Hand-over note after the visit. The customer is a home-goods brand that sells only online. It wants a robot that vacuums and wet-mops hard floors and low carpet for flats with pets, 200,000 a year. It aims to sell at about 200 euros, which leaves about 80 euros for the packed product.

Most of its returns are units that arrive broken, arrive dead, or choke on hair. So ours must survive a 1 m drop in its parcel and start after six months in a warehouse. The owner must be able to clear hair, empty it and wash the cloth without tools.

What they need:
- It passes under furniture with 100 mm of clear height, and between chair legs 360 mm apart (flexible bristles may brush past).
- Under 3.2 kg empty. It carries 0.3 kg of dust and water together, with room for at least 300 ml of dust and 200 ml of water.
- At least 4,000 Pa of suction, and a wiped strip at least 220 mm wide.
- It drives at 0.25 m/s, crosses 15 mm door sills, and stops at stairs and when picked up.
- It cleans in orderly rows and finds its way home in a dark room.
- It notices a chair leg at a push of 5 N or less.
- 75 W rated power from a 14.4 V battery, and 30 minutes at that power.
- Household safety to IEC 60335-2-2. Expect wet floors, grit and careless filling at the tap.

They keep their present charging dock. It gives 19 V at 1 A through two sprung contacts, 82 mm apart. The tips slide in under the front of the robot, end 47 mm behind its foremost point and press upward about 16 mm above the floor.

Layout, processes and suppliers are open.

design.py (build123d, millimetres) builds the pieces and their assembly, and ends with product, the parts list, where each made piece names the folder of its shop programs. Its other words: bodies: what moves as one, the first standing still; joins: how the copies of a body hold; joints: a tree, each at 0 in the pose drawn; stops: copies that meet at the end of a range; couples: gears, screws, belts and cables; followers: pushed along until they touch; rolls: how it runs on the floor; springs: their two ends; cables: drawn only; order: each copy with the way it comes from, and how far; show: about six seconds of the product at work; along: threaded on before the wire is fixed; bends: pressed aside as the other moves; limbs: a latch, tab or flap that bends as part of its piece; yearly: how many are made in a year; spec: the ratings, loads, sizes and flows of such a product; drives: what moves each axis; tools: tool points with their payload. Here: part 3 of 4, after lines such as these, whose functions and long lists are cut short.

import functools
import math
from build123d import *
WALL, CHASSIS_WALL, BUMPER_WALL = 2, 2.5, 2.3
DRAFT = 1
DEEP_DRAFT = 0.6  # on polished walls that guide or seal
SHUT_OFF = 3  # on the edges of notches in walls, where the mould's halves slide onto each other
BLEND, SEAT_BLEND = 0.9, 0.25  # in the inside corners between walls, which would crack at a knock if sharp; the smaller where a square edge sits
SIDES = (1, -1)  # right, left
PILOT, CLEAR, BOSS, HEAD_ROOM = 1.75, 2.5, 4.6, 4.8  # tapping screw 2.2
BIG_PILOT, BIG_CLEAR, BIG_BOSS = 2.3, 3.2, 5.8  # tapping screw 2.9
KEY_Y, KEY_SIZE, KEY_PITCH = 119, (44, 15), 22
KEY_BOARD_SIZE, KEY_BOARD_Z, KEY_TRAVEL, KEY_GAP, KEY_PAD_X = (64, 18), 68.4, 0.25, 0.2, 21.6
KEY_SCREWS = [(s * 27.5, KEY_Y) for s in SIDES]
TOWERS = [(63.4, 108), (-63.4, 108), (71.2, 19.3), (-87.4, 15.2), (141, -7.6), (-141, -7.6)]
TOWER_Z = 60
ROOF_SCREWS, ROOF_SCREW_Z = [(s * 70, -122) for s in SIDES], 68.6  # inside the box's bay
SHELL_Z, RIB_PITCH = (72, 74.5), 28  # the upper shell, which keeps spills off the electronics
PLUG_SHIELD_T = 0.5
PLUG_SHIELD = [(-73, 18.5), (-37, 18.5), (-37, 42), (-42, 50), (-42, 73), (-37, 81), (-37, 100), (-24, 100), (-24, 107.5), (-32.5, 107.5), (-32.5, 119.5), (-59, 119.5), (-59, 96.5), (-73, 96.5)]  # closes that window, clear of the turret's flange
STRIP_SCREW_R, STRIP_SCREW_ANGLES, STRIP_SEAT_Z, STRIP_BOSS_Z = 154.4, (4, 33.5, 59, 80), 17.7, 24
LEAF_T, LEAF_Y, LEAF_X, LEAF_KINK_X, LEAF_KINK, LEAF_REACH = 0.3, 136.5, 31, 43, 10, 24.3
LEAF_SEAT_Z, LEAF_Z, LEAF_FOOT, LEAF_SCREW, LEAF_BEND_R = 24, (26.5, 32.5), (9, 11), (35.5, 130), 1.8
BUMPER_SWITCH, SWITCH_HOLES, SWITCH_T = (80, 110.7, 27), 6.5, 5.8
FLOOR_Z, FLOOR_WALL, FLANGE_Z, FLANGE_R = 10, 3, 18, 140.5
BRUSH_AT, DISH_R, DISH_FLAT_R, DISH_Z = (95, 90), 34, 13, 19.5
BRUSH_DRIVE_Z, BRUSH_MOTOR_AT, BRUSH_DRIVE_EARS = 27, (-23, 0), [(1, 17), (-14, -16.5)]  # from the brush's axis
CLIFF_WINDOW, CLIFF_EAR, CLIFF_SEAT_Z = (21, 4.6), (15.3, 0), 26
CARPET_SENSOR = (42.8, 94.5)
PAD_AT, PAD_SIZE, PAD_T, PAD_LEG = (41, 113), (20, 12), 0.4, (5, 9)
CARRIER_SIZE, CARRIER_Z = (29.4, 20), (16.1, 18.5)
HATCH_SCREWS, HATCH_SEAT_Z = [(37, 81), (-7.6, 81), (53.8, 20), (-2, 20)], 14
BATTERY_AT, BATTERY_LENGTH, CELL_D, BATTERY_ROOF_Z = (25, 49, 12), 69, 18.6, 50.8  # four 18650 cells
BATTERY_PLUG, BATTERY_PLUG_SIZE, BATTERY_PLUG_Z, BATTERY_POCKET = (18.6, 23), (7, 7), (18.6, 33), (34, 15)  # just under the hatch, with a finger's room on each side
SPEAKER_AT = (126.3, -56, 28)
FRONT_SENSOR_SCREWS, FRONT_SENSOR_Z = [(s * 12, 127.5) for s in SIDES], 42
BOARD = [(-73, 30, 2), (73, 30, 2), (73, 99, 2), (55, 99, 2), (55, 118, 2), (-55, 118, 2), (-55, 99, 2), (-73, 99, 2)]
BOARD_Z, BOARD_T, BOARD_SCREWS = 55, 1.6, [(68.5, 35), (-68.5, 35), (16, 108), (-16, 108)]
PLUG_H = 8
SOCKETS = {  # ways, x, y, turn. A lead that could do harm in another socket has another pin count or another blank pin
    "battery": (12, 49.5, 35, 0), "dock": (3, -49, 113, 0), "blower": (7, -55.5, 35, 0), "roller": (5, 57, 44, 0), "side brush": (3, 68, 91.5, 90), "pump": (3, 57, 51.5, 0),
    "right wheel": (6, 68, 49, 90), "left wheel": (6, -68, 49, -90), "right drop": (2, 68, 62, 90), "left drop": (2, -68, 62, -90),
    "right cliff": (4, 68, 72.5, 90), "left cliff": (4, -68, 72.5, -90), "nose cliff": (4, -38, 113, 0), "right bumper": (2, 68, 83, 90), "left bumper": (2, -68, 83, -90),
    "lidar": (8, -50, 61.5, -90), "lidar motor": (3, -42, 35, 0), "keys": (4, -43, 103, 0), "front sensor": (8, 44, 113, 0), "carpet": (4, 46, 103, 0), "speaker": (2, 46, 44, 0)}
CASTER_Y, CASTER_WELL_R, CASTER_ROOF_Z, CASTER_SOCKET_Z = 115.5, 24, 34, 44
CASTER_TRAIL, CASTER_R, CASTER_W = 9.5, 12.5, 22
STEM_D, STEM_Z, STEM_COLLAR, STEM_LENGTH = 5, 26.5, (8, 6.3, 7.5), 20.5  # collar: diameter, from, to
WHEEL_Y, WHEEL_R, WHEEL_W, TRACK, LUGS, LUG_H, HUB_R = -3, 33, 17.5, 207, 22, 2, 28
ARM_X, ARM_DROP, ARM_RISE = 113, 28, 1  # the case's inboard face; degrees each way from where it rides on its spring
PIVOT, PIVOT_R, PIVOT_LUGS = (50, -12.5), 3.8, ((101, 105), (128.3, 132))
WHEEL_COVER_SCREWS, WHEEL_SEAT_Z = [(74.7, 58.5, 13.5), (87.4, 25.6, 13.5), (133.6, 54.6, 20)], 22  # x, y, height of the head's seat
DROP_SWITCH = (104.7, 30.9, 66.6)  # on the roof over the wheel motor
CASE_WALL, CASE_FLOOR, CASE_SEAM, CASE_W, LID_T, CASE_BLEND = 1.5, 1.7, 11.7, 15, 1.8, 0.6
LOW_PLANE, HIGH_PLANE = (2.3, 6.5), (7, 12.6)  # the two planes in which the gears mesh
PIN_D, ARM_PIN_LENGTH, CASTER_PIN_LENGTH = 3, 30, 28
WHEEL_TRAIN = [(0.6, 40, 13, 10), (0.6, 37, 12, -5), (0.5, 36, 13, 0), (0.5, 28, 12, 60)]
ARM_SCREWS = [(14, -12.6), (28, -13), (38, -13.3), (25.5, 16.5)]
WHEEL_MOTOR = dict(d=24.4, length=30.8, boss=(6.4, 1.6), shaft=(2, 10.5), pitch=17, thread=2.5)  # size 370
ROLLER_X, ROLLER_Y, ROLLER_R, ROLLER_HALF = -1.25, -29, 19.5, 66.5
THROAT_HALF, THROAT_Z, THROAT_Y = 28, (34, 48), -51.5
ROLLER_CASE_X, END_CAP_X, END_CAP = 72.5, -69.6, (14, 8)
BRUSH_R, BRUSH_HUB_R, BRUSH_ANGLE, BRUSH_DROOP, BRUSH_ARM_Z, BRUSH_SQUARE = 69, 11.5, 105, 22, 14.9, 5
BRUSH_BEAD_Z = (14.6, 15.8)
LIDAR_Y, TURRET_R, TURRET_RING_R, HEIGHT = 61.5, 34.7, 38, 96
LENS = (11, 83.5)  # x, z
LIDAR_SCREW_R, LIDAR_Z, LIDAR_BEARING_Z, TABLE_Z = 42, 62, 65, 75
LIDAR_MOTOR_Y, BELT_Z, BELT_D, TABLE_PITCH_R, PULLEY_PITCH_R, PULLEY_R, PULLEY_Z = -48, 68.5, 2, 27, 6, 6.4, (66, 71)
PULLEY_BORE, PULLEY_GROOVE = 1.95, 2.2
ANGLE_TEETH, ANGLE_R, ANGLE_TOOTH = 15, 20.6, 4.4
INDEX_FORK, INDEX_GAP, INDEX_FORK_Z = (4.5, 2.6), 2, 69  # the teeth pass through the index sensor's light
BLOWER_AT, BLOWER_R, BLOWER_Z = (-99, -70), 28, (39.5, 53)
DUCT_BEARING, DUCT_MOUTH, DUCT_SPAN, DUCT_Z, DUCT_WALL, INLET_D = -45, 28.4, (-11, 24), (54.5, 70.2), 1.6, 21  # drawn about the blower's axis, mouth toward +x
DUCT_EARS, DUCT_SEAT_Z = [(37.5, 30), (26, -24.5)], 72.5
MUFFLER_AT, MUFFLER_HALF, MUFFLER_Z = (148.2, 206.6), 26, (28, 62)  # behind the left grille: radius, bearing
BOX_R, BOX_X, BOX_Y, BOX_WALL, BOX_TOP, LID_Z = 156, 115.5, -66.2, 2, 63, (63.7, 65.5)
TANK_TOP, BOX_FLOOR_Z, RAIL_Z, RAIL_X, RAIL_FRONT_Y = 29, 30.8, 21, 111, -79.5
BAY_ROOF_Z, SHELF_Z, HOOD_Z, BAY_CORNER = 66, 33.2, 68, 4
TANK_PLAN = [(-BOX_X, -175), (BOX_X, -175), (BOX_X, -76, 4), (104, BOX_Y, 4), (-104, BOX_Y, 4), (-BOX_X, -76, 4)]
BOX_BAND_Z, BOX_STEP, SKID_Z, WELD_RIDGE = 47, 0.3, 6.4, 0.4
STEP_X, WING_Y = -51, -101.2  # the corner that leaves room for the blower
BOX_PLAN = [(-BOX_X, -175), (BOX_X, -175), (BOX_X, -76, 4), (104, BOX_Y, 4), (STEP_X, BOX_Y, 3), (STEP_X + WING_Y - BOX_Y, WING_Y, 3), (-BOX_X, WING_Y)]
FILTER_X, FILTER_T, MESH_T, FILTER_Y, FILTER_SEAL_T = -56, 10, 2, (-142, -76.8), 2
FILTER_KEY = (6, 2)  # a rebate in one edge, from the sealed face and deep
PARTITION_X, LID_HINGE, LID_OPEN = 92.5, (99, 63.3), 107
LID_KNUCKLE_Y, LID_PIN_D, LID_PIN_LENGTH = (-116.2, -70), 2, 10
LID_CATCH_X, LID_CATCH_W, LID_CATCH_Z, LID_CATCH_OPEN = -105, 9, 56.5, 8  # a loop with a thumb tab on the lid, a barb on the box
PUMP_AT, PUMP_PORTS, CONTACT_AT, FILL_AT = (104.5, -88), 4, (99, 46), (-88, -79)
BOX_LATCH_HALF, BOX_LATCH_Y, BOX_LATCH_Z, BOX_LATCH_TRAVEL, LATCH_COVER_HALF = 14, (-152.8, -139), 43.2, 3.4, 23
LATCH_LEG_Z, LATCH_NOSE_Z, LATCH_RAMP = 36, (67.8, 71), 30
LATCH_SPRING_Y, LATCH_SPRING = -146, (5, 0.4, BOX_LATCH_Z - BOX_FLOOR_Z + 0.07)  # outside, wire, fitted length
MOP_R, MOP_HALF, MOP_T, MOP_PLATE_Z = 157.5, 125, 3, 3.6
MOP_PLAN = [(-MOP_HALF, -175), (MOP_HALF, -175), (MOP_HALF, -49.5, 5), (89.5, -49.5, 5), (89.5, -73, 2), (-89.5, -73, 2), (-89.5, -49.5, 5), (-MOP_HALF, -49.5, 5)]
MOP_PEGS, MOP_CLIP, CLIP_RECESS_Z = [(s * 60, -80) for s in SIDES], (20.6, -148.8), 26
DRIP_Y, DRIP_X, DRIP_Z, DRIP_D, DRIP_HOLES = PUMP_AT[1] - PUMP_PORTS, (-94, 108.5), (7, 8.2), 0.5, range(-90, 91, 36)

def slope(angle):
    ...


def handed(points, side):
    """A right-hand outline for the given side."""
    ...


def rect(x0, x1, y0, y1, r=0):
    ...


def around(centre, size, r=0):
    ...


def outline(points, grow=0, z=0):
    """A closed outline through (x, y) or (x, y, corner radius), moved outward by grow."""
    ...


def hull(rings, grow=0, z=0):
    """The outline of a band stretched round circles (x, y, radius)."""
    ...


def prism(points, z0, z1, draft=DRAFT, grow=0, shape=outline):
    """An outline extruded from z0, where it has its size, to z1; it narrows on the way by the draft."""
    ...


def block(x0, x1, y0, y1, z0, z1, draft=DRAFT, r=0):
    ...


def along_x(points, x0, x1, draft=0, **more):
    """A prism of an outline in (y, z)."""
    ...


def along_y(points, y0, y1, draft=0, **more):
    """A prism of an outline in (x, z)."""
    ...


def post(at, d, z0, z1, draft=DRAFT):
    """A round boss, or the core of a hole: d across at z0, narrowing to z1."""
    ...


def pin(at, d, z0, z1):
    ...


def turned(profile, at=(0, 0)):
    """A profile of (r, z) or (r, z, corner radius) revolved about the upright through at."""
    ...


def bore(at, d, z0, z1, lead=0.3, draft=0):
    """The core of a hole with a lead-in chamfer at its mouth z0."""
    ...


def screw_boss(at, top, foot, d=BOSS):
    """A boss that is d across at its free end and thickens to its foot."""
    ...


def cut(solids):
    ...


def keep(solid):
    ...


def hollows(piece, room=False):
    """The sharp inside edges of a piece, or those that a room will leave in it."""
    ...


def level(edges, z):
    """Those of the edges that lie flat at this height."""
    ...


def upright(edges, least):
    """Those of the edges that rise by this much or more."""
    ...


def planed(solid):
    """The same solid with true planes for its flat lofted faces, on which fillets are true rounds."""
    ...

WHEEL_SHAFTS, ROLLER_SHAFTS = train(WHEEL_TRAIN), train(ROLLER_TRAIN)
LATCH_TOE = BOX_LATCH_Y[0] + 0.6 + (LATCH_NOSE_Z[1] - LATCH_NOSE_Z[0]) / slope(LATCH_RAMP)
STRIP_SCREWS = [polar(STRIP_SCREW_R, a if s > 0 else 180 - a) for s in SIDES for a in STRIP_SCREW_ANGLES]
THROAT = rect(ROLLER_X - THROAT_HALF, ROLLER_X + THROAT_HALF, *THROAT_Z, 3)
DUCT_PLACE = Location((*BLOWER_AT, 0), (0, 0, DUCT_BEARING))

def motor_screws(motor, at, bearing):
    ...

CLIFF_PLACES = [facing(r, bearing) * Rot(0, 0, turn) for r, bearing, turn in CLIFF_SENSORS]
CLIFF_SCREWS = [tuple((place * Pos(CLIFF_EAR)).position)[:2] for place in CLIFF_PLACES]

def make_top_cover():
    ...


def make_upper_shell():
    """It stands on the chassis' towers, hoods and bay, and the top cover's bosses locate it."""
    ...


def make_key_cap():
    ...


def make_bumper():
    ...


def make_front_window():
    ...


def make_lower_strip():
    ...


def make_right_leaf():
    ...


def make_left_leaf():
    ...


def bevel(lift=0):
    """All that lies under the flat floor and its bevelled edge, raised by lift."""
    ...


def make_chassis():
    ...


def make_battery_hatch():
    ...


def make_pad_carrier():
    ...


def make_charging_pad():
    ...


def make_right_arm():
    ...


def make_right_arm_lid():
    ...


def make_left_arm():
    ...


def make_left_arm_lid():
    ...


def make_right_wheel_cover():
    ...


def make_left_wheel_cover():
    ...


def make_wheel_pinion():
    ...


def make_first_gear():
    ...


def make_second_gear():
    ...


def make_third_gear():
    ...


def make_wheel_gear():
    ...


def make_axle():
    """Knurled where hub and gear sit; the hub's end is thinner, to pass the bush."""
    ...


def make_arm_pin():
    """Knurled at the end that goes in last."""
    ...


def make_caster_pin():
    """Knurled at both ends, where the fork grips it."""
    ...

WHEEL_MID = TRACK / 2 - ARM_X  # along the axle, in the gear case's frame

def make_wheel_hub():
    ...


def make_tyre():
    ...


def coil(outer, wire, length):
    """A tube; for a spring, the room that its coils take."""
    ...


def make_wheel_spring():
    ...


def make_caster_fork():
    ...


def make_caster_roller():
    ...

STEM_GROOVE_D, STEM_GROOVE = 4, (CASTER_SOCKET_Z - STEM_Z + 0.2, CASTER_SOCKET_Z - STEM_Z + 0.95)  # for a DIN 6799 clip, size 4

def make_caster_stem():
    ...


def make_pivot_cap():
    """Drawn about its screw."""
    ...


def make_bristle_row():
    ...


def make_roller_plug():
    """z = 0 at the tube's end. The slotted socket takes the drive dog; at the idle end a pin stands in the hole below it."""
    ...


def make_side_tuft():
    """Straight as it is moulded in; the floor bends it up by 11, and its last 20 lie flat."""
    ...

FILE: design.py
def make_lidar_hood():
    with BuildPart() as hood:
        add(turned([(26.8, TABLE_Z), (28, TABLE_Z), (27.7, 92, 2), (0, 92), (0, 90.5), (26.2, 90.5, 0.8), (26.4, TABLE_Z + 2), (26.4, TABLE_Z + 0.5)]))
        cut([Plane.XZ * post((s * LENS[0], LENS[1]), 9.4, -30, -15) for s in SIDES])
    return hood.part


def make_lidar_pulley():
    with BuildPart() as pulley:
        with BuildSketch(Plane.XZ):
            with Locations((PULLEY_BORE / 2, PULLEY_Z[0])):
                Rectangle(PULLEY_R - PULLEY_BORE / 2, PULLEY_Z[1] - PULLEY_Z[0], align=Align.MIN)
            with Locations((PULLEY_PITCH_R, BELT_Z)):
                Rectangle(BELT_D, PULLEY_GROOVE, mode=Mode.SUBTRACT)
        revolve(axis=Axis.Z)
    return pulley.part


# ================================================================ Air
DUCT_PLAN = [(-14, DUCT_SPAN[0] + 0.5, 4), (DUCT_MOUTH + 2, DUCT_SPAN[0]), (DUCT_MOUTH + 2, DUCT_SPAN[1]), (6, DUCT_SPAN[1] - 0.3, 10), (-14, 7, 6)]
DUCT_BORE_Z = (DUCT_Z[0] + DUCT_WALL, DUCT_Z[1] - DUCT_WALL)


def duct_passage():
    with BuildPart() as passage:
        add(along_x(rect(DUCT_SPAN[0] - 2, DUCT_SPAN[1] + 2, *DUCT_BORE_Z), DUCT_MOUTH + 1, -15, DEEP_DRAFT))
        keep(prism(DUCT_PLAN, 50, 75, 0))
        fillet(hollows(passage, room=True).filter_by_position(Axis.X, -15, DUCT_MOUTH), BLEND)
    return passage.part


def make_blower_duct():
    (y0, y1), plan, bore_z = DUCT_SPAN, DUCT_PLAN, DUCT_BORE_Z
    with BuildPart() as duct:
        add(prism(plan, DUCT_Z[1], DUCT_Z[0], grow=DUCT_WALL + 0.2) & block(-30, DUCT_MOUTH, -30, 40, 50, 75, 0))
        for x, y in DUCT_EARS:
            add([prism([(x, y, 4.2), (20, min(max(y, y0 + 3), y1 - 3), 6)], bore_z[1], DUCT_Z[1], 0, shape=hull) - block(DUCT_MOUTH, 60, y0, y1 + 2.2, 60, 80, 0), post((x, y), 8.2, bore_z[1], DUCT_SEAT_Z + DUCT_WALL)])
        cut([duct_passage(), pin((0, 0), INLET_D, 50, bore_z[0] + 2)])
        cut([post(p, BOSS + 0.6, bore_z[1] - 0.1, DUCT_SEAT_Z) for p in DUCT_EARS] + [pin(p, CLEAR, 70, 80) for p in DUCT_EARS])
    return duct.part


def die_cut(outer, thickness, *holes):
    with BuildPart() as sheet:
        with BuildSketch():
            add(Face(outline(outer), [outline(hole) for hole in holes]))
        extrude(amount=thickness, dir=(0, 0, 1))
    return sheet.part


def disc(d):
    return around((0, 0), (d, d), d / 2)


# Die-cut pieces: material, thickness, outline and holes. The exhaust foam is open-cell PU of 30 pores an inch, the other foams are closed-cell EPDM
DIE_CUTS = {
    "blower_pad": ("rubber EPDM", 2, disc(26)),
    "blower_seal": ("foam", 2.2, disc(INLET_D + 8), disc(INLET_D)),
    "duct_seal": ("foam", 4, rect(DUCT_SPAN[0] - 1.5, DUCT_SPAN[1] + 2, DUCT_Z[0] - 1.4, DUCT_Z[1], 1), rect(DUCT_SPAN[0] + 2, DUCT_SPAN[1] - 1.5, DUCT_Z[0] + 1.7, BOX_TOP - 0.3, 1)),
    "filter_seal": ("foam", FILTER_SEAL_T, rect(*FILTER_Y, BOX_FLOOR_Z, LID_Z[0] - 1, 0.5), rect(FILTER_Y[0] + 3, FILTER_Y[1] - 3, BOX_FLOOR_Z + 3, LID_Z[0] - 4, 1)),
    "key_pad": ("foam", 2, around((0, 0), (4, 4), 0.5)),
    "exhaust_foam": ("foam", 3, rect(-MUFFLER_HALF, MUFFLER_HALF, *MUFFLER_Z, 1)),
    "battery_pad": ("foam", 2.2, around((0, 0), (60, 30), 2)),
    "inlet_flap": ("rubber EPDM", 0.5, around((0, 0), (2 * THROAT_HALF + 4, 22), 2)),
    "plug_shield": ("PC", PLUG_SHIELD_T, PLUG_SHIELD),
}


def flat_piece(name):
    _, thickness, outer, *holes = DIE_CUTS[name]
    return die_cut(outer, thickness, *holes)


def make_blower_pad():
    return flat_piece("blower_pad")


def make_blower_seal():
    return flat_piece("blower_seal")


def make_duct_seal():
    return flat_piece("duct_seal")


def make_filter_seal():
    return flat_piece("filter_seal")


def make_key_pad():
    return flat_piece("key_pad")


def make_exhaust_foam():
    return flat_piece("exhaust_foam")


def make_battery_pad():
    return flat_piece("battery_pad")


def make_inlet_flap():
    return flat_piece("inlet_flap")


def make_plug_shield():
    return flat_piece("plug_shield")


# ================================================================ Box and mop
def box_body(plan, z0, z1, inset=0):
    """The box between two heights: its plan, cut to the robot's round, narrowing downward."""
    less = inset + (BOX_TOP - z1) * slope(DEEP_DRAFT)
    return prism(plan, z1, z0, DEEP_DRAFT, grow=-less) & post((0, 0), 2 * (BOX_R - less), z1, z0, DEEP_DRAFT)


def rear_skin(half, top, depth):
    """A thin layer of the box's round face, from the bottom up to top."""
    return block(-half, half, -160, -100, 4, top, 0) - post((0, 0), 2 * (BOX_R - depth + 2 * slope(DEEP_DRAFT)), BOX_TOP + 2, 3, DEEP_DRAFT)


def weld_ridge():
    """The energy director on the tank's rim, which melts into the box's floor."""
    wall = lambda inset, z0, z1, draft: prism(TANK_PLAN, z0, z1, draft, grow=-inset) & post((0, 0), 2 * (BOX_R - inset), z0, z1, draft)
    return wall(1, TANK_TOP, TANK_TOP + WELD_RIDGE, 40) - wall(1.9, TANK_TOP, TANK_TOP + WELD_RIDGE, -40)


def tank_recesses(g):
    """What is pushed in from below: the rebates for the rails, the recess for the mop's clips and the sockets of its pegs."""
    return [prism(handed(rect(RAIL_X - 0.2, 130, -170, -50), s), 5, RAIL_Z + g, grow=g + 0.3) for s in SIDES] + \
        [prism(rect(-24, 24, -170, -146), 5, CLIP_RECESS_Z + g, grow=g)] + [post(p, 5.12 + 2 * g, FLOOR_Z - 0.1, FLOOR_Z + 4 + g, DEEP_DRAFT) for p in MOP_PEGS]


def make_tank():
    drain = (PUMP_AT[0], PUMP_AT[1] - PUMP_PORTS)
    with BuildPart() as water:
        add(box_body(TANK_PLAN, 5, TANK_TOP + 1, BOX_WALL))
        cut([bevel(1.8), *tank_recesses(BOX_WALL)])
        cut([block(x - 0.75, x + 0.75, -120, -88, TANK_TOP + 2, 5, -DEEP_DRAFT) for x in (-36, 36)])  # baffles, which carry the dust room's floor
        fillet(hollows(water, room=True).filter_by_position(Axis.Z, 5, CLIP_RECESS_Z + 1), BLEND)
        cut(screw_boss(drain, TANK_TOP + 2, 5, 5.8))
    with BuildPart() as tank:
        add(box_body(TANK_PLAN, 5, TANK_TOP))
        cut([bevel(), water.part, *tank_recesses(0), rear_skin(BOX_X + 1, TANK_TOP + 1, BOX_STEP)])
        fillet(level(hollows(tank), RAIL_Z), BLEND / 2)
        add(weld_ridge())
        for s in SIDES:  # two feet, whose ledges hold the mop's clips; without the mop they are the tail's skids
            add([along_x([(-150.8, 26.1), (-150.6, SKID_Z, 1.5), (-145.7, SKID_Z, 2.5), (-145.5, 26.1)], s * 23, s * 27) & prism(handed(rect(23.4, 26, -152, -144), s), 26.1, 5, DEEP_DRAFT),
                 prism(handed(rect(MOP_CLIP[0] + 1, 24.5, -150.6, -146.6), s), 13, 15, 0)])
        fillet(level(hollows(tank), CLIP_RECESS_Z).sort_by(Edge.length)[-1], BLEND)
        cut([bore(drain, 3.2, TANK_TOP, 22), post(drain, 2.2, 23, 5, -DEEP_DRAFT)])
    return tank.part


def make_drip_rail():
    """A closed channel under the tank. The pump doses in bursts of 60 ml/min, and six fine holes share each burst evenly."""
    plan = rect(*DRIP_X, DRIP_Y - 3.2, DRIP_Y + 3.2, 2.5)
    with BuildPart() as rail:
        add(prism(plan, DRIP_Z[0], 16))
        cut(prism(plan, DRIP_Z[1], 17, -DRAFT, grow=-1.7))
        keep(bevel())
        cut([pin((x, DRIP_Y), DRIP_D, 5, 10) for x in DRIP_HOLES])
    return rail.part


def latch_shaft(g):
    return prism(rect(-BOX_LATCH_HALF - 0.3, BOX_LATCH_HALF + 0.3, -170, BOX_LATCH_Y[1] + 0.04), BOX_FLOOR_Z - g, 70, DEEP_DRAFT * (1 if g else -1), grow=g)


def box_corners(box):
    """The inside corners that run along the box's floor or rise from it to the rim, short of the pump's room."""
    corners = hollows(box).filter_by(lambda edge: not edge.is_closed and min((edge @ 0).Z, (edge @ 1).Z) > BOX_FLOOR_Z - 0.1)
    return level(corners, BOX_FLOOR_Z) + upright(corners, 25).filter_by_position(Axis.X, -BOX_X, PARTITION_X + 0.5)


def make_box():
    hinge_x, hinge_z = LID_HINGE
    with BuildPart() as room:
        add(box_body(BOX_PLAN, BOX_FLOOR_Z, BOX_TOP + 1, BOX_WALL))
        walls = [block(PARTITION_X, PARTITION_X + 1.3, -160, -60, 65, 29, -DEEP_DRAFT), latch_shaft(2.1) - latch_shaft(0)]
        seat_x = FILTER_X - 0.8 * FILTER_SEAL_T - 1.1
        walls.append(block(seat_x, seat_x + 1.1, -160, -60, 65, 29, -DEEP_DRAFT) & block(seat_x - 2, FILTER_X, -170, -50, 20, BOX_FLOOR_Z + 3, 0))  # the sill for the filter's seal
        for x in (seat_x, FILTER_X + FILTER_T + MESH_T + 0.45):  # the filter's guides
            walls += [block(x, x + 1.1, y0, y1, 65, 29, -DEEP_DRAFT) for y0, y1 in ((-160, FILTER_Y[0] + 3), (FILTER_Y[1] - 3, -60))]
        walls.append(block(FILTER_X - 1, FILTER_X + FILTER_T + MESH_T + 1, FILTER_Y[0] - 1.5, FILTER_Y[0] - 0.4, 65, 29, -DEEP_DRAFT) & block(FILTER_X + 8.5, 0, -160, -60, 20, 70, 0))
        walls.append(block(FILTER_X + FILTER_KEY[0] + 0.7, FILTER_X + FILTER_KEY[0] + 2.2, FILTER_Y[1] - FILTER_KEY[1] + 0.7, -60, 65, 29, -DEEP_DRAFT))  # the filter goes in one way only
        walls.append(block(FILTER_X + FILTER_T + 1.2, FILTER_X + FILTER_T + MESH_T + 1, FILTER_Y[1] + 0.6, FILTER_Y[1] + 1.7, 65, 29, -DEEP_DRAFT))  # the prefilter's front stop
        walls += [block(hinge_x - 2, hinge_x + 2, y0, y1, 65, 29, -DEEP_DRAFT) for y0, y1 in ((-130, LID_KNUCKLE_Y[0] - 0.7), (LID_KNUCKLE_Y[1] + 0.7, -60))]
        walls.append(screw_boss((0, LATCH_SPRING_Y), BOX_LATCH_Z - BOX_LATCH_TRAVEL, 29, 7.6) - post((0, LATCH_SPRING_Y), 5.4, BOX_FLOOR_Z, 50, -DEEP_DRAFT))
        walls.append(block(-BOX_X, 3.6 - BOX_X, -160, -60, 65, 29, -DEEP_DRAFT))  # blunts the wing's tip
        cut(walls)
    with BuildPart() as box:
        add(box_body(TANK_PLAN, TANK_TOP, BOX_TOP))
        add(box_body(TANK_PLAN, TANK_TOP - 0.9, TANK_TOP, BOX_WALL + 0.1) - box_body(TANK_PLAN, TANK_TOP - 2, TANK_TOP + 1, BOX_WALL + 1.3))  # a tongue locates the tank for welding
        cut(prism([(STEP_X + 10, BOX_Y + 10), (STEP_X + WING_Y - BOX_Y, WING_Y, 3), (-130, WING_Y), (-130, BOX_Y + 10)], BOX_TOP + 1, BOX_FLOOR_Z, DEEP_DRAFT))
        cut([room.part, rear_skin(BOX_X + 1, BOX_BAND_Z, BOX_STEP), rear_skin(LATCH_COVER_HALF, BOX_TOP + 1, BOX_STEP + 0.2)])
        slot = lambda edge, more=0: seat_x + 0.7 < (edge @ 0.5).X < FILTER_X + FILTER_T + MESH_T + 0.5 + more
        shaft = lambda edge: abs((edge @ 0.5).X) < BOX_LATCH_HALF + 1 and (edge @ 0.5).Y < BOX_LATCH_Y[1] + 1
        fillet(box_corners(box).filter_by(slot) + box_corners(box).filter_by(shaft), SEAT_BLEND)
        fillet(box_corners(box).filter_by(lambda edge: not slot(edge, BLEND)), BLEND)
        ear = [(hinge_x - 2, BOX_TOP - 1), (hinge_x + 2, BOX_TOP - 1), (hinge_x + 2, LID_Z[1], 1.9), (hinge_x - 2, LID_Z[1], 1.9)]
        add([along_y(ear, LID_KNUCKLE_Y[1] + 0.7, BOX_Y - 0.05), along_y(ear, LID_KNUCKLE_Y[0] - 0.7, -125) & pin((0, 0), 2 * BOX_R - 0.1, 50, 70)])
        add(along_x([(WING_Y - 0.5, LID_CATCH_Z), (WING_Y + 0.9, LID_CATCH_Z), (WING_Y + 0.9, LID_CATCH_Z + 0.6), (WING_Y - 0.5, LID_CATCH_Z + 3.4)], LID_CATCH_X - 2.3, LID_CATCH_X + 2.3))
        cut([along_y(THROAT, -60, BOX_Y - 2.8, DRAFT),
             along_y(around(CONTACT_AT, (9, 4)), -60, LID_KNUCKLE_Y[1] - 0.2),
             DUCT_PLACE * block(28, 34.2, DUCT_SPAN[0] + 2, DUCT_SPAN[1] - 1.5, DUCT_Z[0] + 1.7, 70, -DRAFT),
             block(-12.5, 12.5, -160, -152.6, BOX_LATCH_Z + 1.2 - BOX_LATCH_TRAVEL, 70, -DRAFT),  # the sill lies below the pressed latch's pocket
             Plane.XZ * pin(LID_HINGE, LID_PIN_D - 0.01, 60, 130), bore(FILL_AT, 11, BOX_FLOOR_Z, 27)])
        cut([bore((PUMP_AT[0], PUMP_AT[1] + s * PUMP_PORTS), 3.15, BOX_FLOOR_Z, 27) for s in SIDES])
    return box.part


def lid_plan(inset):
    """The lid's outline before the robot's round is cut from it."""
    end, notch = LID_HINGE[0] - 4.3, LATCH_COVER_HALF + 0.3
    return outline([(-BOX_X, -175), (-notch, -175), (-notch, -135.7), (notch, -135.7), (notch, -175), (end, -175), (end, BOX_Y), *BOX_PLAN[4:]], -inset)


def lid_face(inset):
    return Face(lid_plan(inset)) & Face(Wire.make_circle(BOX_R - inset))


def bay_mouth():
    """What passes under the rounded corners of the top cover's opening."""
    return along_y(rect(-116, 116, 10, BAY_ROOF_Z, BAY_CORNER), -60, -170, grow=-0.4)


def make_box_lid():
    hinge_x, hinge_z = LID_HINGE
    with BuildPart() as lid:
        with BuildSketch(Plane.XY.offset(LID_Z[0])):
            add(lid_face(0))
        extrude(amount=LID_Z[1] - LID_Z[0], dir=(0, 0, 1))
        add([block(hinge_x - 6, hinge_x, *LID_KNUCKLE_Y, *LID_Z, 0), Plane.XZ * pin(LID_HINGE, 2 * (LID_Z[1] - hinge_z), -LID_KNUCKLE_Y[1], -LID_KNUCKLE_Y[0])])
        add([block(-28, 84, y - 0.6, y + 0.6, LID_Z[0] + 0.5, LID_Z[0] - 2.5) for y in (-86, -112)])
        loop = block(LID_CATCH_X - LID_CATCH_W / 2, LID_CATCH_X + LID_CATCH_W / 2, WING_Y + 0.2, WING_Y + 1.35, LID_Z[0], LID_CATCH_Z - 1, DEEP_DRAFT)
        tab = [(WING_Y + y, LID_CATCH_Z - z) for y, z in ((0.3, 0.5), (0.3, 1.6), (4.2, 3), (4.6, 1.8), (1.3, 0.5))]
        add(along_x(tab, LID_CATCH_X - LID_CATCH_W / 2 - 2, LID_CATCH_X + LID_CATCH_W / 2 + 2))
        add([block(LID_CATCH_X - LID_CATCH_W / 2, LID_CATCH_X + LID_CATCH_W / 2, WING_Y - 1, WING_Y + 1.35, *LID_Z, 0),
             loop - block(LID_CATCH_X - 2.7, LID_CATCH_X + 2.7, WING_Y, WING_Y + 2, LID_CATCH_Z, LID_CATCH_Z + 3, 0)])
        keep(bay_mouth())
        cut([Plane.XZ * bore(LID_HINGE, 2.1, -y, -y + way * 9, 0.2) for y, way in zip(LID_KNUCKLE_Y, (-1, 1))])
    return lid.part


def lid_seal_face():
    """It lies on the walls and across the filter's top."""
    return lid_face(0.1) - (lid_face(3.6) - Face(outline(rect(FILTER_X - FILTER_SEAL_T, FILTER_X + FILTER_T + MESH_T, -170, -60))))


def make_lid_seal():
    with BuildPart() as seal:
        with BuildSketch():
            add(lid_seal_face())
        extrude(amount=1, dir=(0, 0, 1))
    return seal.part


def make_pump_cover():
    with BuildPart() as cover:
        add(prism([(LID_HINGE[0] + 3, -130), (BOX_X, -130), *BOX_PLAN[2:4], (LID_HINGE[0] + 3, BOX_Y)], BOX_TOP, LID_Z[1], 0))
        keep(pin((0, 0), 2 * BOX_R, 50, 70) & bay_mouth())
        tongue = box_body(BOX_PLAN, BOX_TOP - 1, BOX_TOP, BOX_WALL + 0.1) - box_body(BOX_PLAN, BOX_TOP - 2, BOX_TOP + 1, BOX_WALL + 1.4)
        add(tongue & block(LID_HINGE[0] + 3.5, BOX_X, -130, -60, 60, 65, 0))  # locates it for welding
    return cover.part

def make_latch_cover():
    with BuildPart() as cover:
        add([block(-LATCH_COVER_HALF, LATCH_COVER_HALF, -160, -136, BOX_TOP, LID_Z[1], 0), block(-LATCH_COVER_HALF, LATCH_COVER_HALF, -160, -151.4, LID_Z[1], LATCH_NOSE_Z[0] - 0.1)])
        keep(post((0, 0), 2 * BOX_R, BOX_TOP, 70))
        ledge = block(-LATCH_COVER_HALF - 4, LATCH_COVER_HALF + 4, -160, -132, BOX_TOP, BOX_TOP - 1.5, 0) & pin((0, 0), 2 * (BOX_R - BOX_WALL - 0.2), 50, 70)
        add(ledge - latch_shaft(2.1))  # the lid's seal lies on it, and it locates the cover for welding
        cut(block(-8.3, 8.3, BOX_LATCH_Y[0] - 0.26, LATCH_TOE + 0.05, LATCH_NOSE_Z[0], 60, -DEEP_DRAFT))  # guides the nose just under its catch
    return cover.part


def make_box_latch():
    (rear, front), (foot, tip), half = BOX_LATCH_Y, LATCH_NOSE_Z, BOX_LATCH_HALF
    body = [(-half, LATCH_LEG_Z), (1.7 - half, LATCH_LEG_Z), (1.7 - half, BOX_LATCH_Z, BLEND), (half - 1.7, BOX_LATCH_Z, BLEND), (half - 1.7, LATCH_LEG_Z), (half, LATCH_LEG_Z), (half, BOX_TOP, 1), (-half, BOX_TOP, 1)]
    with BuildPart() as latch:
        add([along_y(body, rear, front, DEEP_DRAFT), along_y(rect(1 - half, half - 1, BOX_LATCH_Z - 3.5, BOX_LATCH_Z + 1), rear, rear + 1.4)])  # two legs lengthen its guide, and an apron hides the spring
        add(along_x([(rear - 0.2, BOX_TOP - 0.5), (LATCH_TOE, BOX_TOP - 0.5), (LATCH_TOE, foot), (rear + 0.6, tip), (rear - 0.2, tip)], -10, 10) & along_y(rect(-8, 8, 60, 75), rear - 0.2, front, DEEP_DRAFT))
        cut([along_y(handed(rect(1, 6.1, BOX_TOP + 0.1, 75), s), rear + 1.6, front, -DEEP_DRAFT) for s in SIDES])  # the ramp is three ribs
        cut(along_y(rect(-half, half, BOX_LATCH_Z, BOX_TOP, 2.8), rear - 1, front - 1.7, DRAFT, grow=-1.6))  # the finger's pocket
        corners = hollows(latch)
        fillet(corners.filter_by_position(Axis.Y, front - 1.8, front - 1.6) + corners.filter_by_position(Axis.Y, rear + 1.3, rear + 1.5), BLEND)
        fillet(hollows(latch).filter_by_position(Axis.Z, BOX_TOP + 0.05, tip), BLEND / 2)
    return latch.part


def make_latch_spring():
    return coil(*LATCH_SPRING)


def make_fill_plug():
    with BuildPart() as plug:
        add(turned([(0, 2), (7.5, 2, 0.6), (7.5, 0), (5.75, 0), (5.75, -1.9), (6.1, -2.3), (5.2, -4), (4, -4), (4, 0), (0, 0)]))
        add(block(6, 14, -3, 3, 0.6, 2, 0, 1.5))  # tab
        cut(pin((0, 0), 0.8, -1, 3))  # lets air in as the pump draws water
    return plug.part


def clip_taper(side, g=0):
    """A clip of the mop plate narrows upward together with the steel that reaches through its window to the barb."""
    return prism(handed(around((MOP_CLIP[0], MOP_CLIP[1] + 0.6), (5, 4.7)), side), 0, 19, SHUT_OFF, g)


def make_mop_plate():
    floor, (clip_x, clip_y) = MOP_PLATE_Z + 2.2, MOP_CLIP
    tray = lambda inset, z0, draft: prism(MOP_PLAN, z0, 20, draft, grow=-inset) & post((0, 0), 2 * (MOP_R - 1 - inset), z0, 20, draft)
    with BuildPart() as plate:
        add(tray(1, MOP_PLATE_Z, DRAFT))
        cut(tray(3.3, floor, -DRAFT))
        chamfer(level(hollows(plate), floor), CASE_BLEND)  # the rim's root
        add([prism(around((0, DRIP_Y), (222, 10.4), 2), floor - 0.5, 9.5) - prism(around((0, DRIP_Y), (219, 7.4), 0.5), floor - 1, 10, -DRAFT)])  # the drip rail lies in it
        add([planed(block(x - 0.75, x + 0.75, -140 + abs(x) * 0.2, DRIP_Y - 4.4, floor - 0.5, 9.5)) for x in (-80, -40, 0, 40, 80)])
        fillet(level(hollows(plate), floor).filter_by_position(Axis.X, -115, 115).filter_by_position(Axis.Y, -145, DRIP_Y + 8), BLEND)
        keep(bevel(-0.4))
        add([turned([(0, floor - 0.5), (1.75, floor - 0.5), (1.65, FLOOR_Z + 2.8), (1.2, FLOOR_Z + 3.6), (0, FLOOR_Z + 3.6)], p) for p in MOP_PEGS])
        cut([pin((x, DRIP_Y), 3, 0, 8) for x in DRIP_HOLES])
        for s in SIDES:  # the barbs slope both ways: a finger in the tank's recess pushes the plate off
            add(along_y(handed([(clip_x - 0.9, floor - 0.5), (clip_x + 0.6, floor - 0.5), (clip_x + 0.8, 14.85), (clip_x + 1.6, 15.65), (clip_x + 1.6, 16.4), (clip_x + 0.4, 18.6), (clip_x - 0.6, 18.6)], s), clip_y - 3, clip_y + 3) & clip_taper(s))
            cut(prism(handed(rect(clip_x + 0.6, clip_x + 3, clip_y - 3, clip_y + 3), s), 0, floor + 0.2, 0) & clip_taper(s))
    return plate.part


def mop_face():
    return Face(outline(MOP_PLAN)) & Face(Wire.make_circle(MOP_R))


def make_mop_pad():
    with BuildPart() as pad:
        with BuildSketch():
            add(mop_face())
        extrude(amount=MOP_T, dir=(0, 0, 1))
    return pad.part


# ================================================================ Boards
def make_main_board():
    return die_cut(BOARD, BOARD_T, *[around(p, (BIG_CLEAR, BIG_CLEAR), BIG_CLEAR / 2) for p in BOARD_SCREWS])


def make_key_board():
    return die_cut(around((0, 0), KEY_BOARD_SIZE, 2), BOARD_T, *[around((x, 0), (CLEAR, CLEAR), CLEAR / 2) for x, _ in KEY_SCREWS])


# ================================================================ Bought parts
def pan_screw(d, length, head_d, head_h, point):
    with BuildPart() as screw:
        add(turned([(0, -length), (d * (0.1 if point else 0.38), -length), (d / 2, d * (0.8 if point else 0.12) - length), (d / 2, 0), (head_d / 2, 0), (head_d / 2, head_h * 0.55), (head_d * 0.32, head_h), (0, head_h)]))
        cut([prism(around((0, 0), size), head_h, head_h * 0.45, 0) for size in ((head_d * 0.55, d * 0.22), (d * 0.22, head_d * 0.55))])
    return screw.part


@functools.cache
def make_tapping_screw(d, length):
    return pan_screw(d, length, *{1.9: (3.6, 1.6), 2.2: (4.2, 1.8), 2.9: (5.5, 2.4)}[d], True)


@functools.cache
def make_motor_screw(d):
    return pan_screw(d, 4, 2 * d, {2: 1.6, 2.5: 2.1}[d], False)


@functools.cache
def make_dowel(d, length):
    with BuildPart() as dowel:
        Cylinder(d / 2, length, align=(Align.CENTER, Align.CENTER, Align.MIN))
        chamfer(dowel.edges().filter_by(GeomType.CIRCLE), 0.2)
    return dowel.part


@functools.cache
def make_ring(inside, outside, length):
    """A sintered bush, or one ring of a ball bearing."""
    with BuildPart() as ring:
        Cylinder(outside / 2, length, align=(Align.CENTER, Align.CENTER, Align.MIN))
        Hole(inside / 2)
        chamfer(ring.edges().filter_by(GeomType.CIRCLE).group_by(SortBy.RADIUS)[-1], 0.2)
    return ring.part


def make_e_clip():
    with BuildPart() as clip:
        with BuildSketch():
            Circle(4.5)
            Circle(2, mode=Mode.SUBTRACT)
            Polygon((0, -1.75), (1.2, -1.75), (5, -2.4), (5, 2.4), (1.2, 1.75), (0, 1.75), align=None, mode=Mode.SUBTRACT)
        extrude(amount=0.7)
    return clip.part


def make_motor(size, encoder=False):
    """A brushed motor: its face on z = 0, its screws along y."""
    r, tail = size["d"] / 2, -size["length"]
    with BuildPart() as motor:
        add(turned([(0, size["boss"][1]), (size["boss"][0] / 2, size["boss"][1]), (size["boss"][0] / 2, 0), (r, 0, 0.9), (r, tail + 2.5), (r - 0.5, tail + 2.5), (r - 0.5, tail), (0, tail)]))
        if encoder:  # the board with its Hall sensor and socket
            add([pin((0, 0), 20, tail - 1.6, tail), block(-3, 3, 6.4, 9, tail - 4.4, tail - 1.6, 0)])
        else:
            add([pin((0, 0), size["boss"][0], tail - 1.5, tail)] + [block(-1.2, 1.2, s * r * 0.66 - 0.2, s * r * 0.66 + 0.2, tail - 2.5, tail, 0) for s in SIDES])
        cut([pin((0, 0), size["shaft"][0] + 0.04, tail - 2 * encoder + (not encoder), 3)] + [pin(p, size["thread"], -3.5, 0) for p in motor_screws(size, (0, 0), 0)])
    return motor.part


def make_motor_shaft(size, encoder=False):
    with BuildPart() as shaft:
        add(pin((0, 0), size["shaft"][0], -size["length"] + (-4.2 if encoder else 1.1), size["shaft"][1]))
        if encoder:  # eight-pole magnet disc
            add(pin((0, 0), 11, -size["length"] - 4.2, -size["length"] - 1.8))
    return shaft.part


def make_brush_drive():
    top = BRUSH_DRIVE_Z + 12
    with BuildPart() as drive:
        add([prism([(0, 0, 11.5), (*BRUSH_MOTOR_AT, 12.6)], BRUSH_DRIVE_Z, top, 0, shape=hull), pin(BRUSH_MOTOR_AT, 24.4, top, top + 12.3), pin((0, 0), 10.8, DISH_Z + 0.3, BRUSH_DRIVE_Z)])
        add([prism([(x, y, 3), (x, y / 2, 4.5)], BRUSH_DRIVE_Z, BRUSH_DRIVE_Z + 2, 0, shape=hull) for x, y in BRUSH_DRIVE_EARS])
        cut([pin(p, CLEAR, 20, 35) for p in BRUSH_DRIVE_EARS] + [pin((0, 0), 7.3, 15, BRUSH_DRIVE_Z + 4.1)])
    return drive.part


def make_brush_drive_shaft():
    with BuildPart() as shaft:
        add([pin((0, 0), 7.2, DISH_Z - 0.7, BRUSH_DRIVE_Z + 4), prism(around((0, 0), (BRUSH_SQUARE, BRUSH_SQUARE)), 12, DISH_Z, 0)])
        add(along_y(rect(-BRUSH_SQUARE / 2 - 0.35, BRUSH_SQUARE / 2 + 0.35, *BRUSH_BEAD_Z, 0.5), -2, 2))
    return shaft.part


SWITCH_HINGE, SWITCH_LEVER, SWITCH_REST = (-5.4, 5.3), 25, 10  # the free lever's slope


def make_switch():
    with BuildPart() as case:
        add([block(-6.4, 6.4, -1.5, 4.7, -2.9, 2.9, 0, 0.4), block(-6.4, -4.2, 4, 6.3, -2.9, 2.9, 0)] + [block(x - 0.25, x + 0.25, -5, -1, -0.6, 0.6, 0) for x in (-5.08, 0, 5.08)])
        cut([pin((s * SWITCH_HOLES / 2, 0), 2, -3, 3) for s in SIDES] + [pin(SWITCH_HINGE, 1.3, -1.7, 1.7), block(SWITCH_HINGE[0], 0, 4.9, 5.85, -1.7, 1.7, 0)])
    return case.part


def make_switch_lever():
    with BuildPart() as lever:
        add([pin((0, 0), 1.2, -1.6, 1.6), block(0, SWITCH_LEVER, -0.15, 0.15, -1.6, 1.6, 0)])
    return lever.part


def make_cliff_sensor():
    with BuildPart() as sensor:
        add(prism(around((0, 0), CLIFF_WINDOW, CLIFF_WINDOW[1] / 2), FLANGE_Z, CLIFF_SEAT_Z + 2, 0))
        add(prism([(0, 0, 2.2), (*CLIFF_EAR, 2.1)], CLIFF_SEAT_Z, CLIFF_SEAT_Z + 2, 0, shape=hull))
        cut(pin(CLIFF_EAR, CLEAR, 20, 30))
        cut(prism(around((0, 0), CLIFF_WINDOW, CLIFF_WINDOW[1] / 2), FLANGE_Z, FLANGE_Z + 0.4, 0, grow=-0.8))
    return sensor.part


def make_carpet_sensor():
    with BuildPart() as sensor:
        add([pin((0, 0), 10, 12.4, 20), pin((0, 0), 12, 20, 21.5)])
    return sensor.part


def make_front_sensor():
    with BuildPart() as sensor:
        add([block(-27, 27, 132, 143, CASTER_ROOF_Z + 4, 61, 0, 2), block(-16, 16, 124.5, 133, FRONT_SENSOR_Z, FRONT_SENSOR_Z + 2, 0, 2)])
        add([along_y(around((x, 50), size, 3), 142, 144) for x, size in ((-19, (7, 7)), (0, (18, 10)), (19, (7, 7)))])
        cut([pin(p, CLEAR, 35, 50) for p in FRONT_SENSOR_SCREWS] + [pin((0, CASTER_Y), 22, 35, 50)])
    return sensor.part


def make_speaker():
    with BuildPart() as speaker:
        add(turned([(0, -5), (6.75, -5), (6.75, -3.2), (11, -3.2), (14, -1.4), (14, 0), (12, 0), (4, -1.6), (0, -0.8)]))
    return speaker.part


def make_battery():
    with BuildPart() as pack:
        add(along_x(around((0, CELL_D), (2 * CELL_D, 2 * CELL_D), CELL_D / 2), -BATTERY_LENGTH / 2, BATTERY_LENGTH / 2))
    return pack.part


def make_battery_connector():
    """The socket with its panel flange, and the pack's plug in it."""
    flange_z = BATTERY_PLUG_Z[1] + WALL
    with BuildPart() as connector:
        add([prism(around((0, 0), BATTERY_PLUG_SIZE), BATTERY_PLUG_Z[0], flange_z + 2, 0), prism(around((0, 0), (BATTERY_PLUG_SIZE[0] + 5, 3)), flange_z, flange_z + 1, 0)])
    return connector.part


def make_blower():
    low, high = BLOWER_Z
    with BuildPart() as housing:
        add([pin((0, 0), 2 * BLOWER_R, low, high), block(-33, 0, 9, 26, low, high, 0), pin((0, 0), 25, low - 2.1, low), block(-2, 2, 11, 16.5, low - 2.1, low, 0)])
        cut([pin((-1, 1), 2 * BLOWER_R - 6, low + 1.2, high - 1.2), block(-34, -4, 10.2, 24.4, low + 1.2, high - 1.2, 0), pin((0, 0), INLET_D, high - 2, high + 1), pin((0, 0), 3.06, low - 1, low + 2)])
    return housing.part


def make_impeller():
    low, high = BLOWER_Z[0] + 1.4, BLOWER_Z[1] - 1.4
    with BuildPart() as impeller:
        add([pin((0, 0), 44, low, low + 1.2), pin((0, 0), 3, low - 2.3, low), post((0, 0), 17, low, low + 6, 30), pin((0, 0), 44, high - 1, high) - pin((0, 0), INLET_D, low, high + 1)])
        with PolarLocations(0, 11):
            add(prism([(10.5, 0), (16, -4), (19, -10.5), (19.6, -9.7), (16.8, -3.5), (11, 0.7)], low + 1, high - 0.5, 0))
    return impeller.part


def make_pump():
    with BuildPart() as pump:
        add([pin((0, 0), 13, BOX_FLOOR_Z, BOX_FLOOR_Z + 11), prism(around((0, 0), (10, 12), 3), BOX_FLOOR_Z + 11, BOX_FLOOR_Z + 26, 0)])
        add([pin((0, PUMP_PORTS), 3, 14.3, BOX_FLOOR_Z), pin((0, -PUMP_PORTS), 3, 23, BOX_FLOOR_Z)])  # pickup and outlet
        cut([pin((0, s * PUMP_PORTS), 2, 10, BOX_FLOOR_Z + 4) for s in SIDES] + [block(-1, 1, -PUMP_PORTS, PUMP_PORTS, BOX_FLOOR_Z + 2, BOX_FLOOR_Z + 4, 0)])
    return pump.part


def make_box_contact():
    with BuildPart() as contact:
        add(along_y(around(CONTACT_AT, (9, 4)), BOX_Y - 0.3, BOX_Y - 6, grow=-0.04))
    return contact.part


def make_bay_contact():
    x, z = CONTACT_AT
    with BuildPart() as contact:
        add([block(x - 4.95, x + 4.95, -65.5, -60, z - 3, z + 3, 0), block(x - 7, x + 7, -63.25, -60, z - 3, z + 3, 0)] + [Plane.XZ * pin((x + s * 2.2, z), 1.6, 65, 0.3 - BOX_Y) for s in SIDES])
    return contact.part


def screen(thickness, pitch, slat, wedge=0):
    """A frame with slats, standing across the box."""
    y0, y1 = FILTER_Y
    with BuildPart() as frame:
        add(along_y([(0, BOX_FLOOR_Z), (thickness, BOX_FLOOR_Z), (thickness + wedge, BOX_TOP), (0, BOX_TOP)], y0, y1))
        cut([block(-1, thickness + 1, y0 + 3 + k * pitch, y0 + 3 + (k + 1) * pitch - slat, BOX_FLOOR_Z + 2, BOX_TOP - 2, 0) for k in range(int((y1 - y0 - 5) / pitch))])
    return frame.part


def make_filter():
    with BuildPart() as cartridge:
        add(screen(FILTER_T, 2.5, 1.5))
        cut(block(FILTER_KEY[0], FILTER_T + 1, FILTER_Y[1] - FILTER_KEY[1], -60, 20, 70, 0))
    return cartridge.part


def make_mesh():
    return screen(MESH_T, 10, 1.2, 0.35)  # its taper wedges the filter against its seal


def make_hook_tape(length):
    return die_cut(around((0, 0), (length, 16), 2), MOP_PLATE_Z - MOP_T)


def make_belt():
    path = hull([(0, 0, TABLE_PITCH_R), (0, LIDAR_MOTOR_Y, PULLEY_PITCH_R)], 0, BELT_Z)
    with BuildPart() as belt:
        with BuildSketch(Plane(path @ 0, z_dir=path % 0)) as cord:
            Circle(BELT_D / 2)
        sweep(cord.sketch, path)
    return belt.part


def make_range_finder():
    with BuildPart() as finder:
        add([block(-20, 20, -8, 10, TABLE_Z, 88, 0, 2)] + [Plane.XZ * pin((s * LENS[0], LENS[1]), 8, -9, -21) for s in SIDES])
        cut([pin((s * 17, -4), 2.5, 70, TABLE_Z + 3.5) for s in SIDES] + [Plane.XZ * pin((s * LENS[0], LENS[1]), 6, -20, -22) for s in SIDES])
    return finder.part


def make_coupler_stator():
    with BuildPart() as coil_:
        add(pin((0, 0), 16, LIDAR_Z + WALL, LIDAR_Z + 7))
    return coil_.part


def make_coupler_rotor():
    with BuildPart() as coil_:
        add([pin((0, 0), 15, LIDAR_Z + 7.5, TABLE_Z - WALL), pin((0, 0), 8, TABLE_Z - WALL, TABLE_Z)])
    return coil_.part


def make_index_sensor():
    with BuildPart() as sensor:
        add([prism(around((-20.5, 0), (4, 5)), LIDAR_Z, LIDAR_Z + WALL, 0), prism(around((-20.5, 0), (5, 6)), LIDAR_Z + WALL, LIDAR_Z + 3.3, 0)])
        add(prism(around((-ANGLE_R, 0), INDEX_FORK), LIDAR_Z + WALL, INDEX_FORK_Z, 0) - prism(around((-ANGLE_R, 0), (INDEX_GAP, INDEX_FORK[1])), LIDAR_Z + WALL, INDEX_FORK_Z, 0))
    return sensor.part


def make_tact_switch():
    with BuildPart() as switch:
        add(block(-3, 3, -3, 3, 0, 3.4, 0))
        cut(pin((0, 0), 3.6, 1, 4))
    return switch.part


def make_key_plunger():
    with BuildPart() as plunger:
        add(pin((0, 0), 3.5, 1 + KEY_TRAVEL, 4.3))
    return plunger.part


@functools.cache
def make_socket(ways):
    """A JST PH header, 2 mm pitch, with its keyed plug in it."""
    with BuildPart() as socket:
        add([block(-ways - 0.95, ways + 0.95, -2.8, 1.7, 0, 6, 0), block(-ways - 0.7, ways + 0.7, -2.4, 1.3, 6, PLUG_H, 0)])
        cut(block(-0.5, 0.5, 1.3, 2, 2, 7, 0))
    return socket.part


# ================================================================ Assembly
def at(place, z=0, turn=0):
    return Location((place[0], place[1], z), (0, 0, turn))


def under(place, z):
    """The place of a screw that is driven from below."""
    return Location((place[0], place[1], z), (180, 0, 0))


def on_arm(side, place=(0, 0), z=0, turn=None):
    """A place in a wheel's gear case; the left one is the mirror image."""
    turn = 0 if turn is None else turn if side > 0 else 180 - turn
    return Plane((side * ARM_X, WHEEL_Y, WHEEL_R), x_dir=(0, side, 0), z_dir=(side, 0, 0)).location * at((side * place[0], place[1]), z, turn)


def on_shaft(side, k):
    return on_arm(side, WHEEL_SHAFTS[k], 0, WHEEL_SHAFTS[k][2])


def on_case(place=(0, 0), z=0, turn=0):
    return Plane((ROLLER_CASE_X, ROLLER_Y, ROLLER_R), x_dir=(0, 1, 0), z_dir=(1, 0, 0)).location * at(place, z, turn)


def on_roller(x=0, turn=0, way=1):
    return Plane((ROLLER_X + x, ROLLER_Y, ROLLER_R), x_dir=(0, 0, -1), z_dir=(way, 0, 0)).location * Rot(0, 0, turn)


def switch_place(side, place):
    return Location((side * place[0], place[1], place[2])) * Rot(0, 0 if side > 0 else 180, 0)


HERE, LIDAR, CASTER, BRUSH = Location(), at((0, LIDAR_Y)), at((0, CASTER_Y)), at(BRUSH_AT, 0, BRUSH_ANGLE)
SWITCHES = [switch_place(s, place) for place in (BUMPER_SWITCH, DROP_SWITCH) for s in SIDES]
LEVERS = [place * at(SWITCH_HINGE, 0, SWITCH_REST) for place in SWITCHES]
BUSH_Z = (CASE_FLOOR - 4, HIGH_PLANE[1] + 0.15)
TUBE_END = ROLLER_HALF - 0.5
BOARD_TOP = BOARD_Z + BOARD_T

if __name__ == "__main__":
    short, screw, long, big = make_tapping_screw(2.2, 5), make_tapping_screw(2.2, 6.5), make_tapping_screw(2.2, 9.5), make_tapping_screw(2.9, 9.5)
    carrier, pad, cliff, switch, lever, key, cap = make_pad_carrier(), make_charging_pad(), make_cliff_sensor(), make_switch(), make_switch_lever(), make_tact_switch(), make_pivot_cap()
    motor, shaft, pinion_, first, second, third, last = make_motor(WHEEL_MOTOR, True), make_motor_shaft(WHEEL_MOTOR, True), make_wheel_pinion(), make_first_gear(), make_second_gear(), make_third_gear(), make_wheel_gear()
    axle, hub, tyre, spring, bush = make_axle(), make_wheel_hub(), make_tyre(), make_wheel_spring(), make_ring(4, 8, 4)
    row, plug, tuft, tape = make_bristle_row(), make_roller_plug(), make_side_tuft(), make_hook_tape(150)
    assembly = Compound(children=[
        HERE * make_chassis(),  # Chassis-1
        HERE * make_upper_shell(),  # Upper shell-1
        Pos(0, 0, SHELL_Z[1]) * make_plug_shield(),  # Plug shield-1
        HERE * make_top_cover(),  # Top cover-1
        *[under(p, TOWER_Z) * big for p in TOWERS],  # Cover screw
        *[under(p, ROOF_SCREW_Z) * screw for p in ROOF_SCREWS],  # Roof screw
        HERE * make_key_cap(),  # Key cap-1
        at((0, KEY_Y), KEY_BOARD_Z) * make_key_board(),  # Key board-1
        *[at((s * KEY_PITCH / 2, KEY_Y), KEY_BOARD_Z + BOARD_T) * key for s in SIDES],  # Key switch
        *[at((s * KEY_PITCH / 2, KEY_Y), KEY_BOARD_Z + BOARD_T) * make_key_plunger() for s in SIDES],  # Key plunger
        *[at((s * KEY_PAD_X, KEY_Y), KEY_BOARD_Z + BOARD_T) * make_key_pad() for s in SIDES],  # Key pad
        *[under(p, KEY_BOARD_Z) * screw for p in KEY_SCREWS],  # Key board screw
        at((0, 0), BOARD_Z) * make_main_board(),  # Main board-1
        *[at(p, BOARD_TOP) * big for p in BOARD_SCREWS],  # Board screw
        *[at((x, y), BOARD_TOP, turn) * make_socket(2) for ways, x, y, turn in SOCKETS.values() if ways == 2],  # Two-way plug
        *[at((x, y), BOARD_TOP, turn) * make_socket(3) for ways, x, y, turn in SOCKETS.values() if ways == 3],  # Three-way plug
        *[at((x, y), BOARD_TOP, turn) * make_socket(4) for ways, x, y, turn in SOCKETS.values() if ways == 4],  # Four-way plug
        *[at((x, y), BOARD_TOP, turn) * make_socket(5) for ways, x, y, turn in SOCKETS.values() if ways == 5],  # Five-way plug
        *[at((x, y), BOARD_TOP, turn) * make_socket(6) for ways, x, y, turn in SOCKETS.values() if ways == 6],  # Six-way plug
        *[at((x, y), BOARD_TOP, turn) * make_socket(7) for ways, x, y, turn in SOCKETS.values() if ways == 7],  # Seven-way plug
        *[at((x, y), BOARD_TOP, turn) * make_socket(8) for ways, x, y, turn in SOCKETS.values() if ways == 8],  # Eight-way plug
        *[at((x, y), BOARD_TOP, turn) * make_socket(12) for ways, x, y, turn in SOCKETS.values() if ways == 12],  # Twelve-way plug
        Location(BATTERY_AT) * make_battery(),  # Battery-1
        at(BATTERY_AT, BATTERY_AT[2] + 2 * CELL_D) * make_battery_pad(),  # Battery pad-1
        at(BATTERY_PLUG) * make_battery_connector(),  # Battery connector-1
        HERE * make_battery_hatch(),  # Battery hatch-1
        *[under(p, FLOOR_Z + 2.2) * screw for p in HATCH_SCREWS],  # Hatch screw
        *[at((s * PAD_AT[0], PAD_AT[1])) * carrier for s in SIDES],  # Pad carrier
        *[at((s * PAD_AT[0], PAD_AT[1]), CARRIER_Z[0] - PAD_T) * pad for s in SIDES],  # Charging pad
        *[place * cliff for place in CLIFF_PLACES],  # Cliff sensor
        *[at(p, CLIFF_SEAT_Z + 2) * screw for p in CLIFF_SCREWS],  # Cliff screw
        at(CARPET_SENSOR) * make_carpet_sensor(),  # Carpet sensor-1
        HERE * make_front_sensor(),  # Front sensor-1
        *[at(p, FRONT_SENSOR_Z + 2) * screw for p in FRONT_SENSOR_SCREWS],  # Sensor screw
        Location(SPEAKER_AT) * make_speaker(),  # Speaker-1
        *[place * switch for place in SWITCHES],  # Switch
        *[place * lever for place in LEVERS],  # Switch lever
        *[at((s * x + SWITCH_HOLES / 2, y), z + SWITCH_T / 2) * make_tapping_screw(1.9, 9.5) for x, y, z in (BUMPER_SWITCH, DROP_SWITCH) for s in SIDES],  # Switch screw
        HERE * make_bumper(),  # Bumper-1
        HERE * make_front_window(),  # Front window-1
        HERE * make_lower_strip(),  # Lower strip-1
        *[under(p, STRIP_SEAT_Z) * screw for p in STRIP_SCREWS],  # Strip screw
        HERE * make_right_leaf(),  # Right leaf spring-1
        HERE * make_left_leaf(),  # Left leaf spring-1

        *[at((s * LEAF_SCREW[0], LEAF_SCREW[1]), LEAF_SEAT_Z + LEAF_T) * short for s in SIDES],  # Leaf screw
        CASTER * make_caster_fork(),  # Caster fork-1
        CASTER * Location((0, -CASTER_TRAIL, CASTER_R), (0, 90, 0)) * make_caster_roller(),  # Caster roller-1
        CASTER * Location((-CASTER_PIN_LENGTH / 2, -CASTER_TRAIL, CASTER_R), (0, 90, 0)) * make_caster_pin(),  # Caster pin-1
        CASTER * Pos(0, 0, STEM_Z) * make_caster_stem(),  # Caster stem-1
        CASTER * at((0, 0), STEM_Z + STEM_GROOVE[0], -90) * make_e_clip(),  # Caster clip-1
        HERE * make_right_wheel_cover(),  # Right wheel cover-1
        HERE * make_left_wheel_cover(),  # Left wheel cover-1
        *[under((s * x, y), z) * make_tapping_screw(2.2, 13) for s in SIDES for x, y, z in WHEEL_COVER_SCREWS[:2]],  # Long module screw
        *[under((s * x, y), z) * screw for s in SIDES for x, y, z in WHEEL_COVER_SCREWS[2:]],  # Module screw
        *[on_arm(s, PIVOT, PIVOT_LUGS[0][0] + 0.9 - ARM_X) * make_arm_pin() for s in SIDES],  # Arm pin
        on_arm(1) * make_right_arm(),  # Right arm-1
        on_arm(-1) * make_left_arm(),  # Left arm-1
        on_arm(1) * make_right_arm_lid(),  # Right arm lid-1
        on_arm(-1) * make_left_arm_lid(),  # Left arm lid-1
        *[on_arm(s, p, CASE_W) * long for s in SIDES for p in ARM_SCREWS],  # Arm screw
        *[on_arm(s, WHEEL_SHAFTS[-1], 0, WHEEL_TRAIN[-1][3] + 90 * (1 - s)) * motor for s in SIDES],  # Wheel motor
        *[on_shaft(s, 4) * shaft for s in SIDES],  # Wheel motor shaft
        *[on_shaft(s, 4) * pinion_ for s in SIDES],  # Wheel pinion
        *[on_shaft(s, 3) * first for s in SIDES],  # First gear
        *[on_shaft(s, 2) * second for s in SIDES],  # Second gear
        *[on_shaft(s, 1) * third for s in SIDES],  # Third gear
        *[on_shaft(s, 0) * last for s in SIDES],  # Wheel gear
        *[on_arm(s) * axle for s in SIDES],  # Axle
        *[on_arm(s, z=WHEEL_MID) * hub for s in SIDES],  # Wheel hub
        *[on_arm(s, z=WHEEL_MID, turn=-90) * tyre for s in SIDES],  # Tyre
        *[on_arm(s, z=z) * bush for s in SIDES for z in BUSH_Z],  # Axle bush
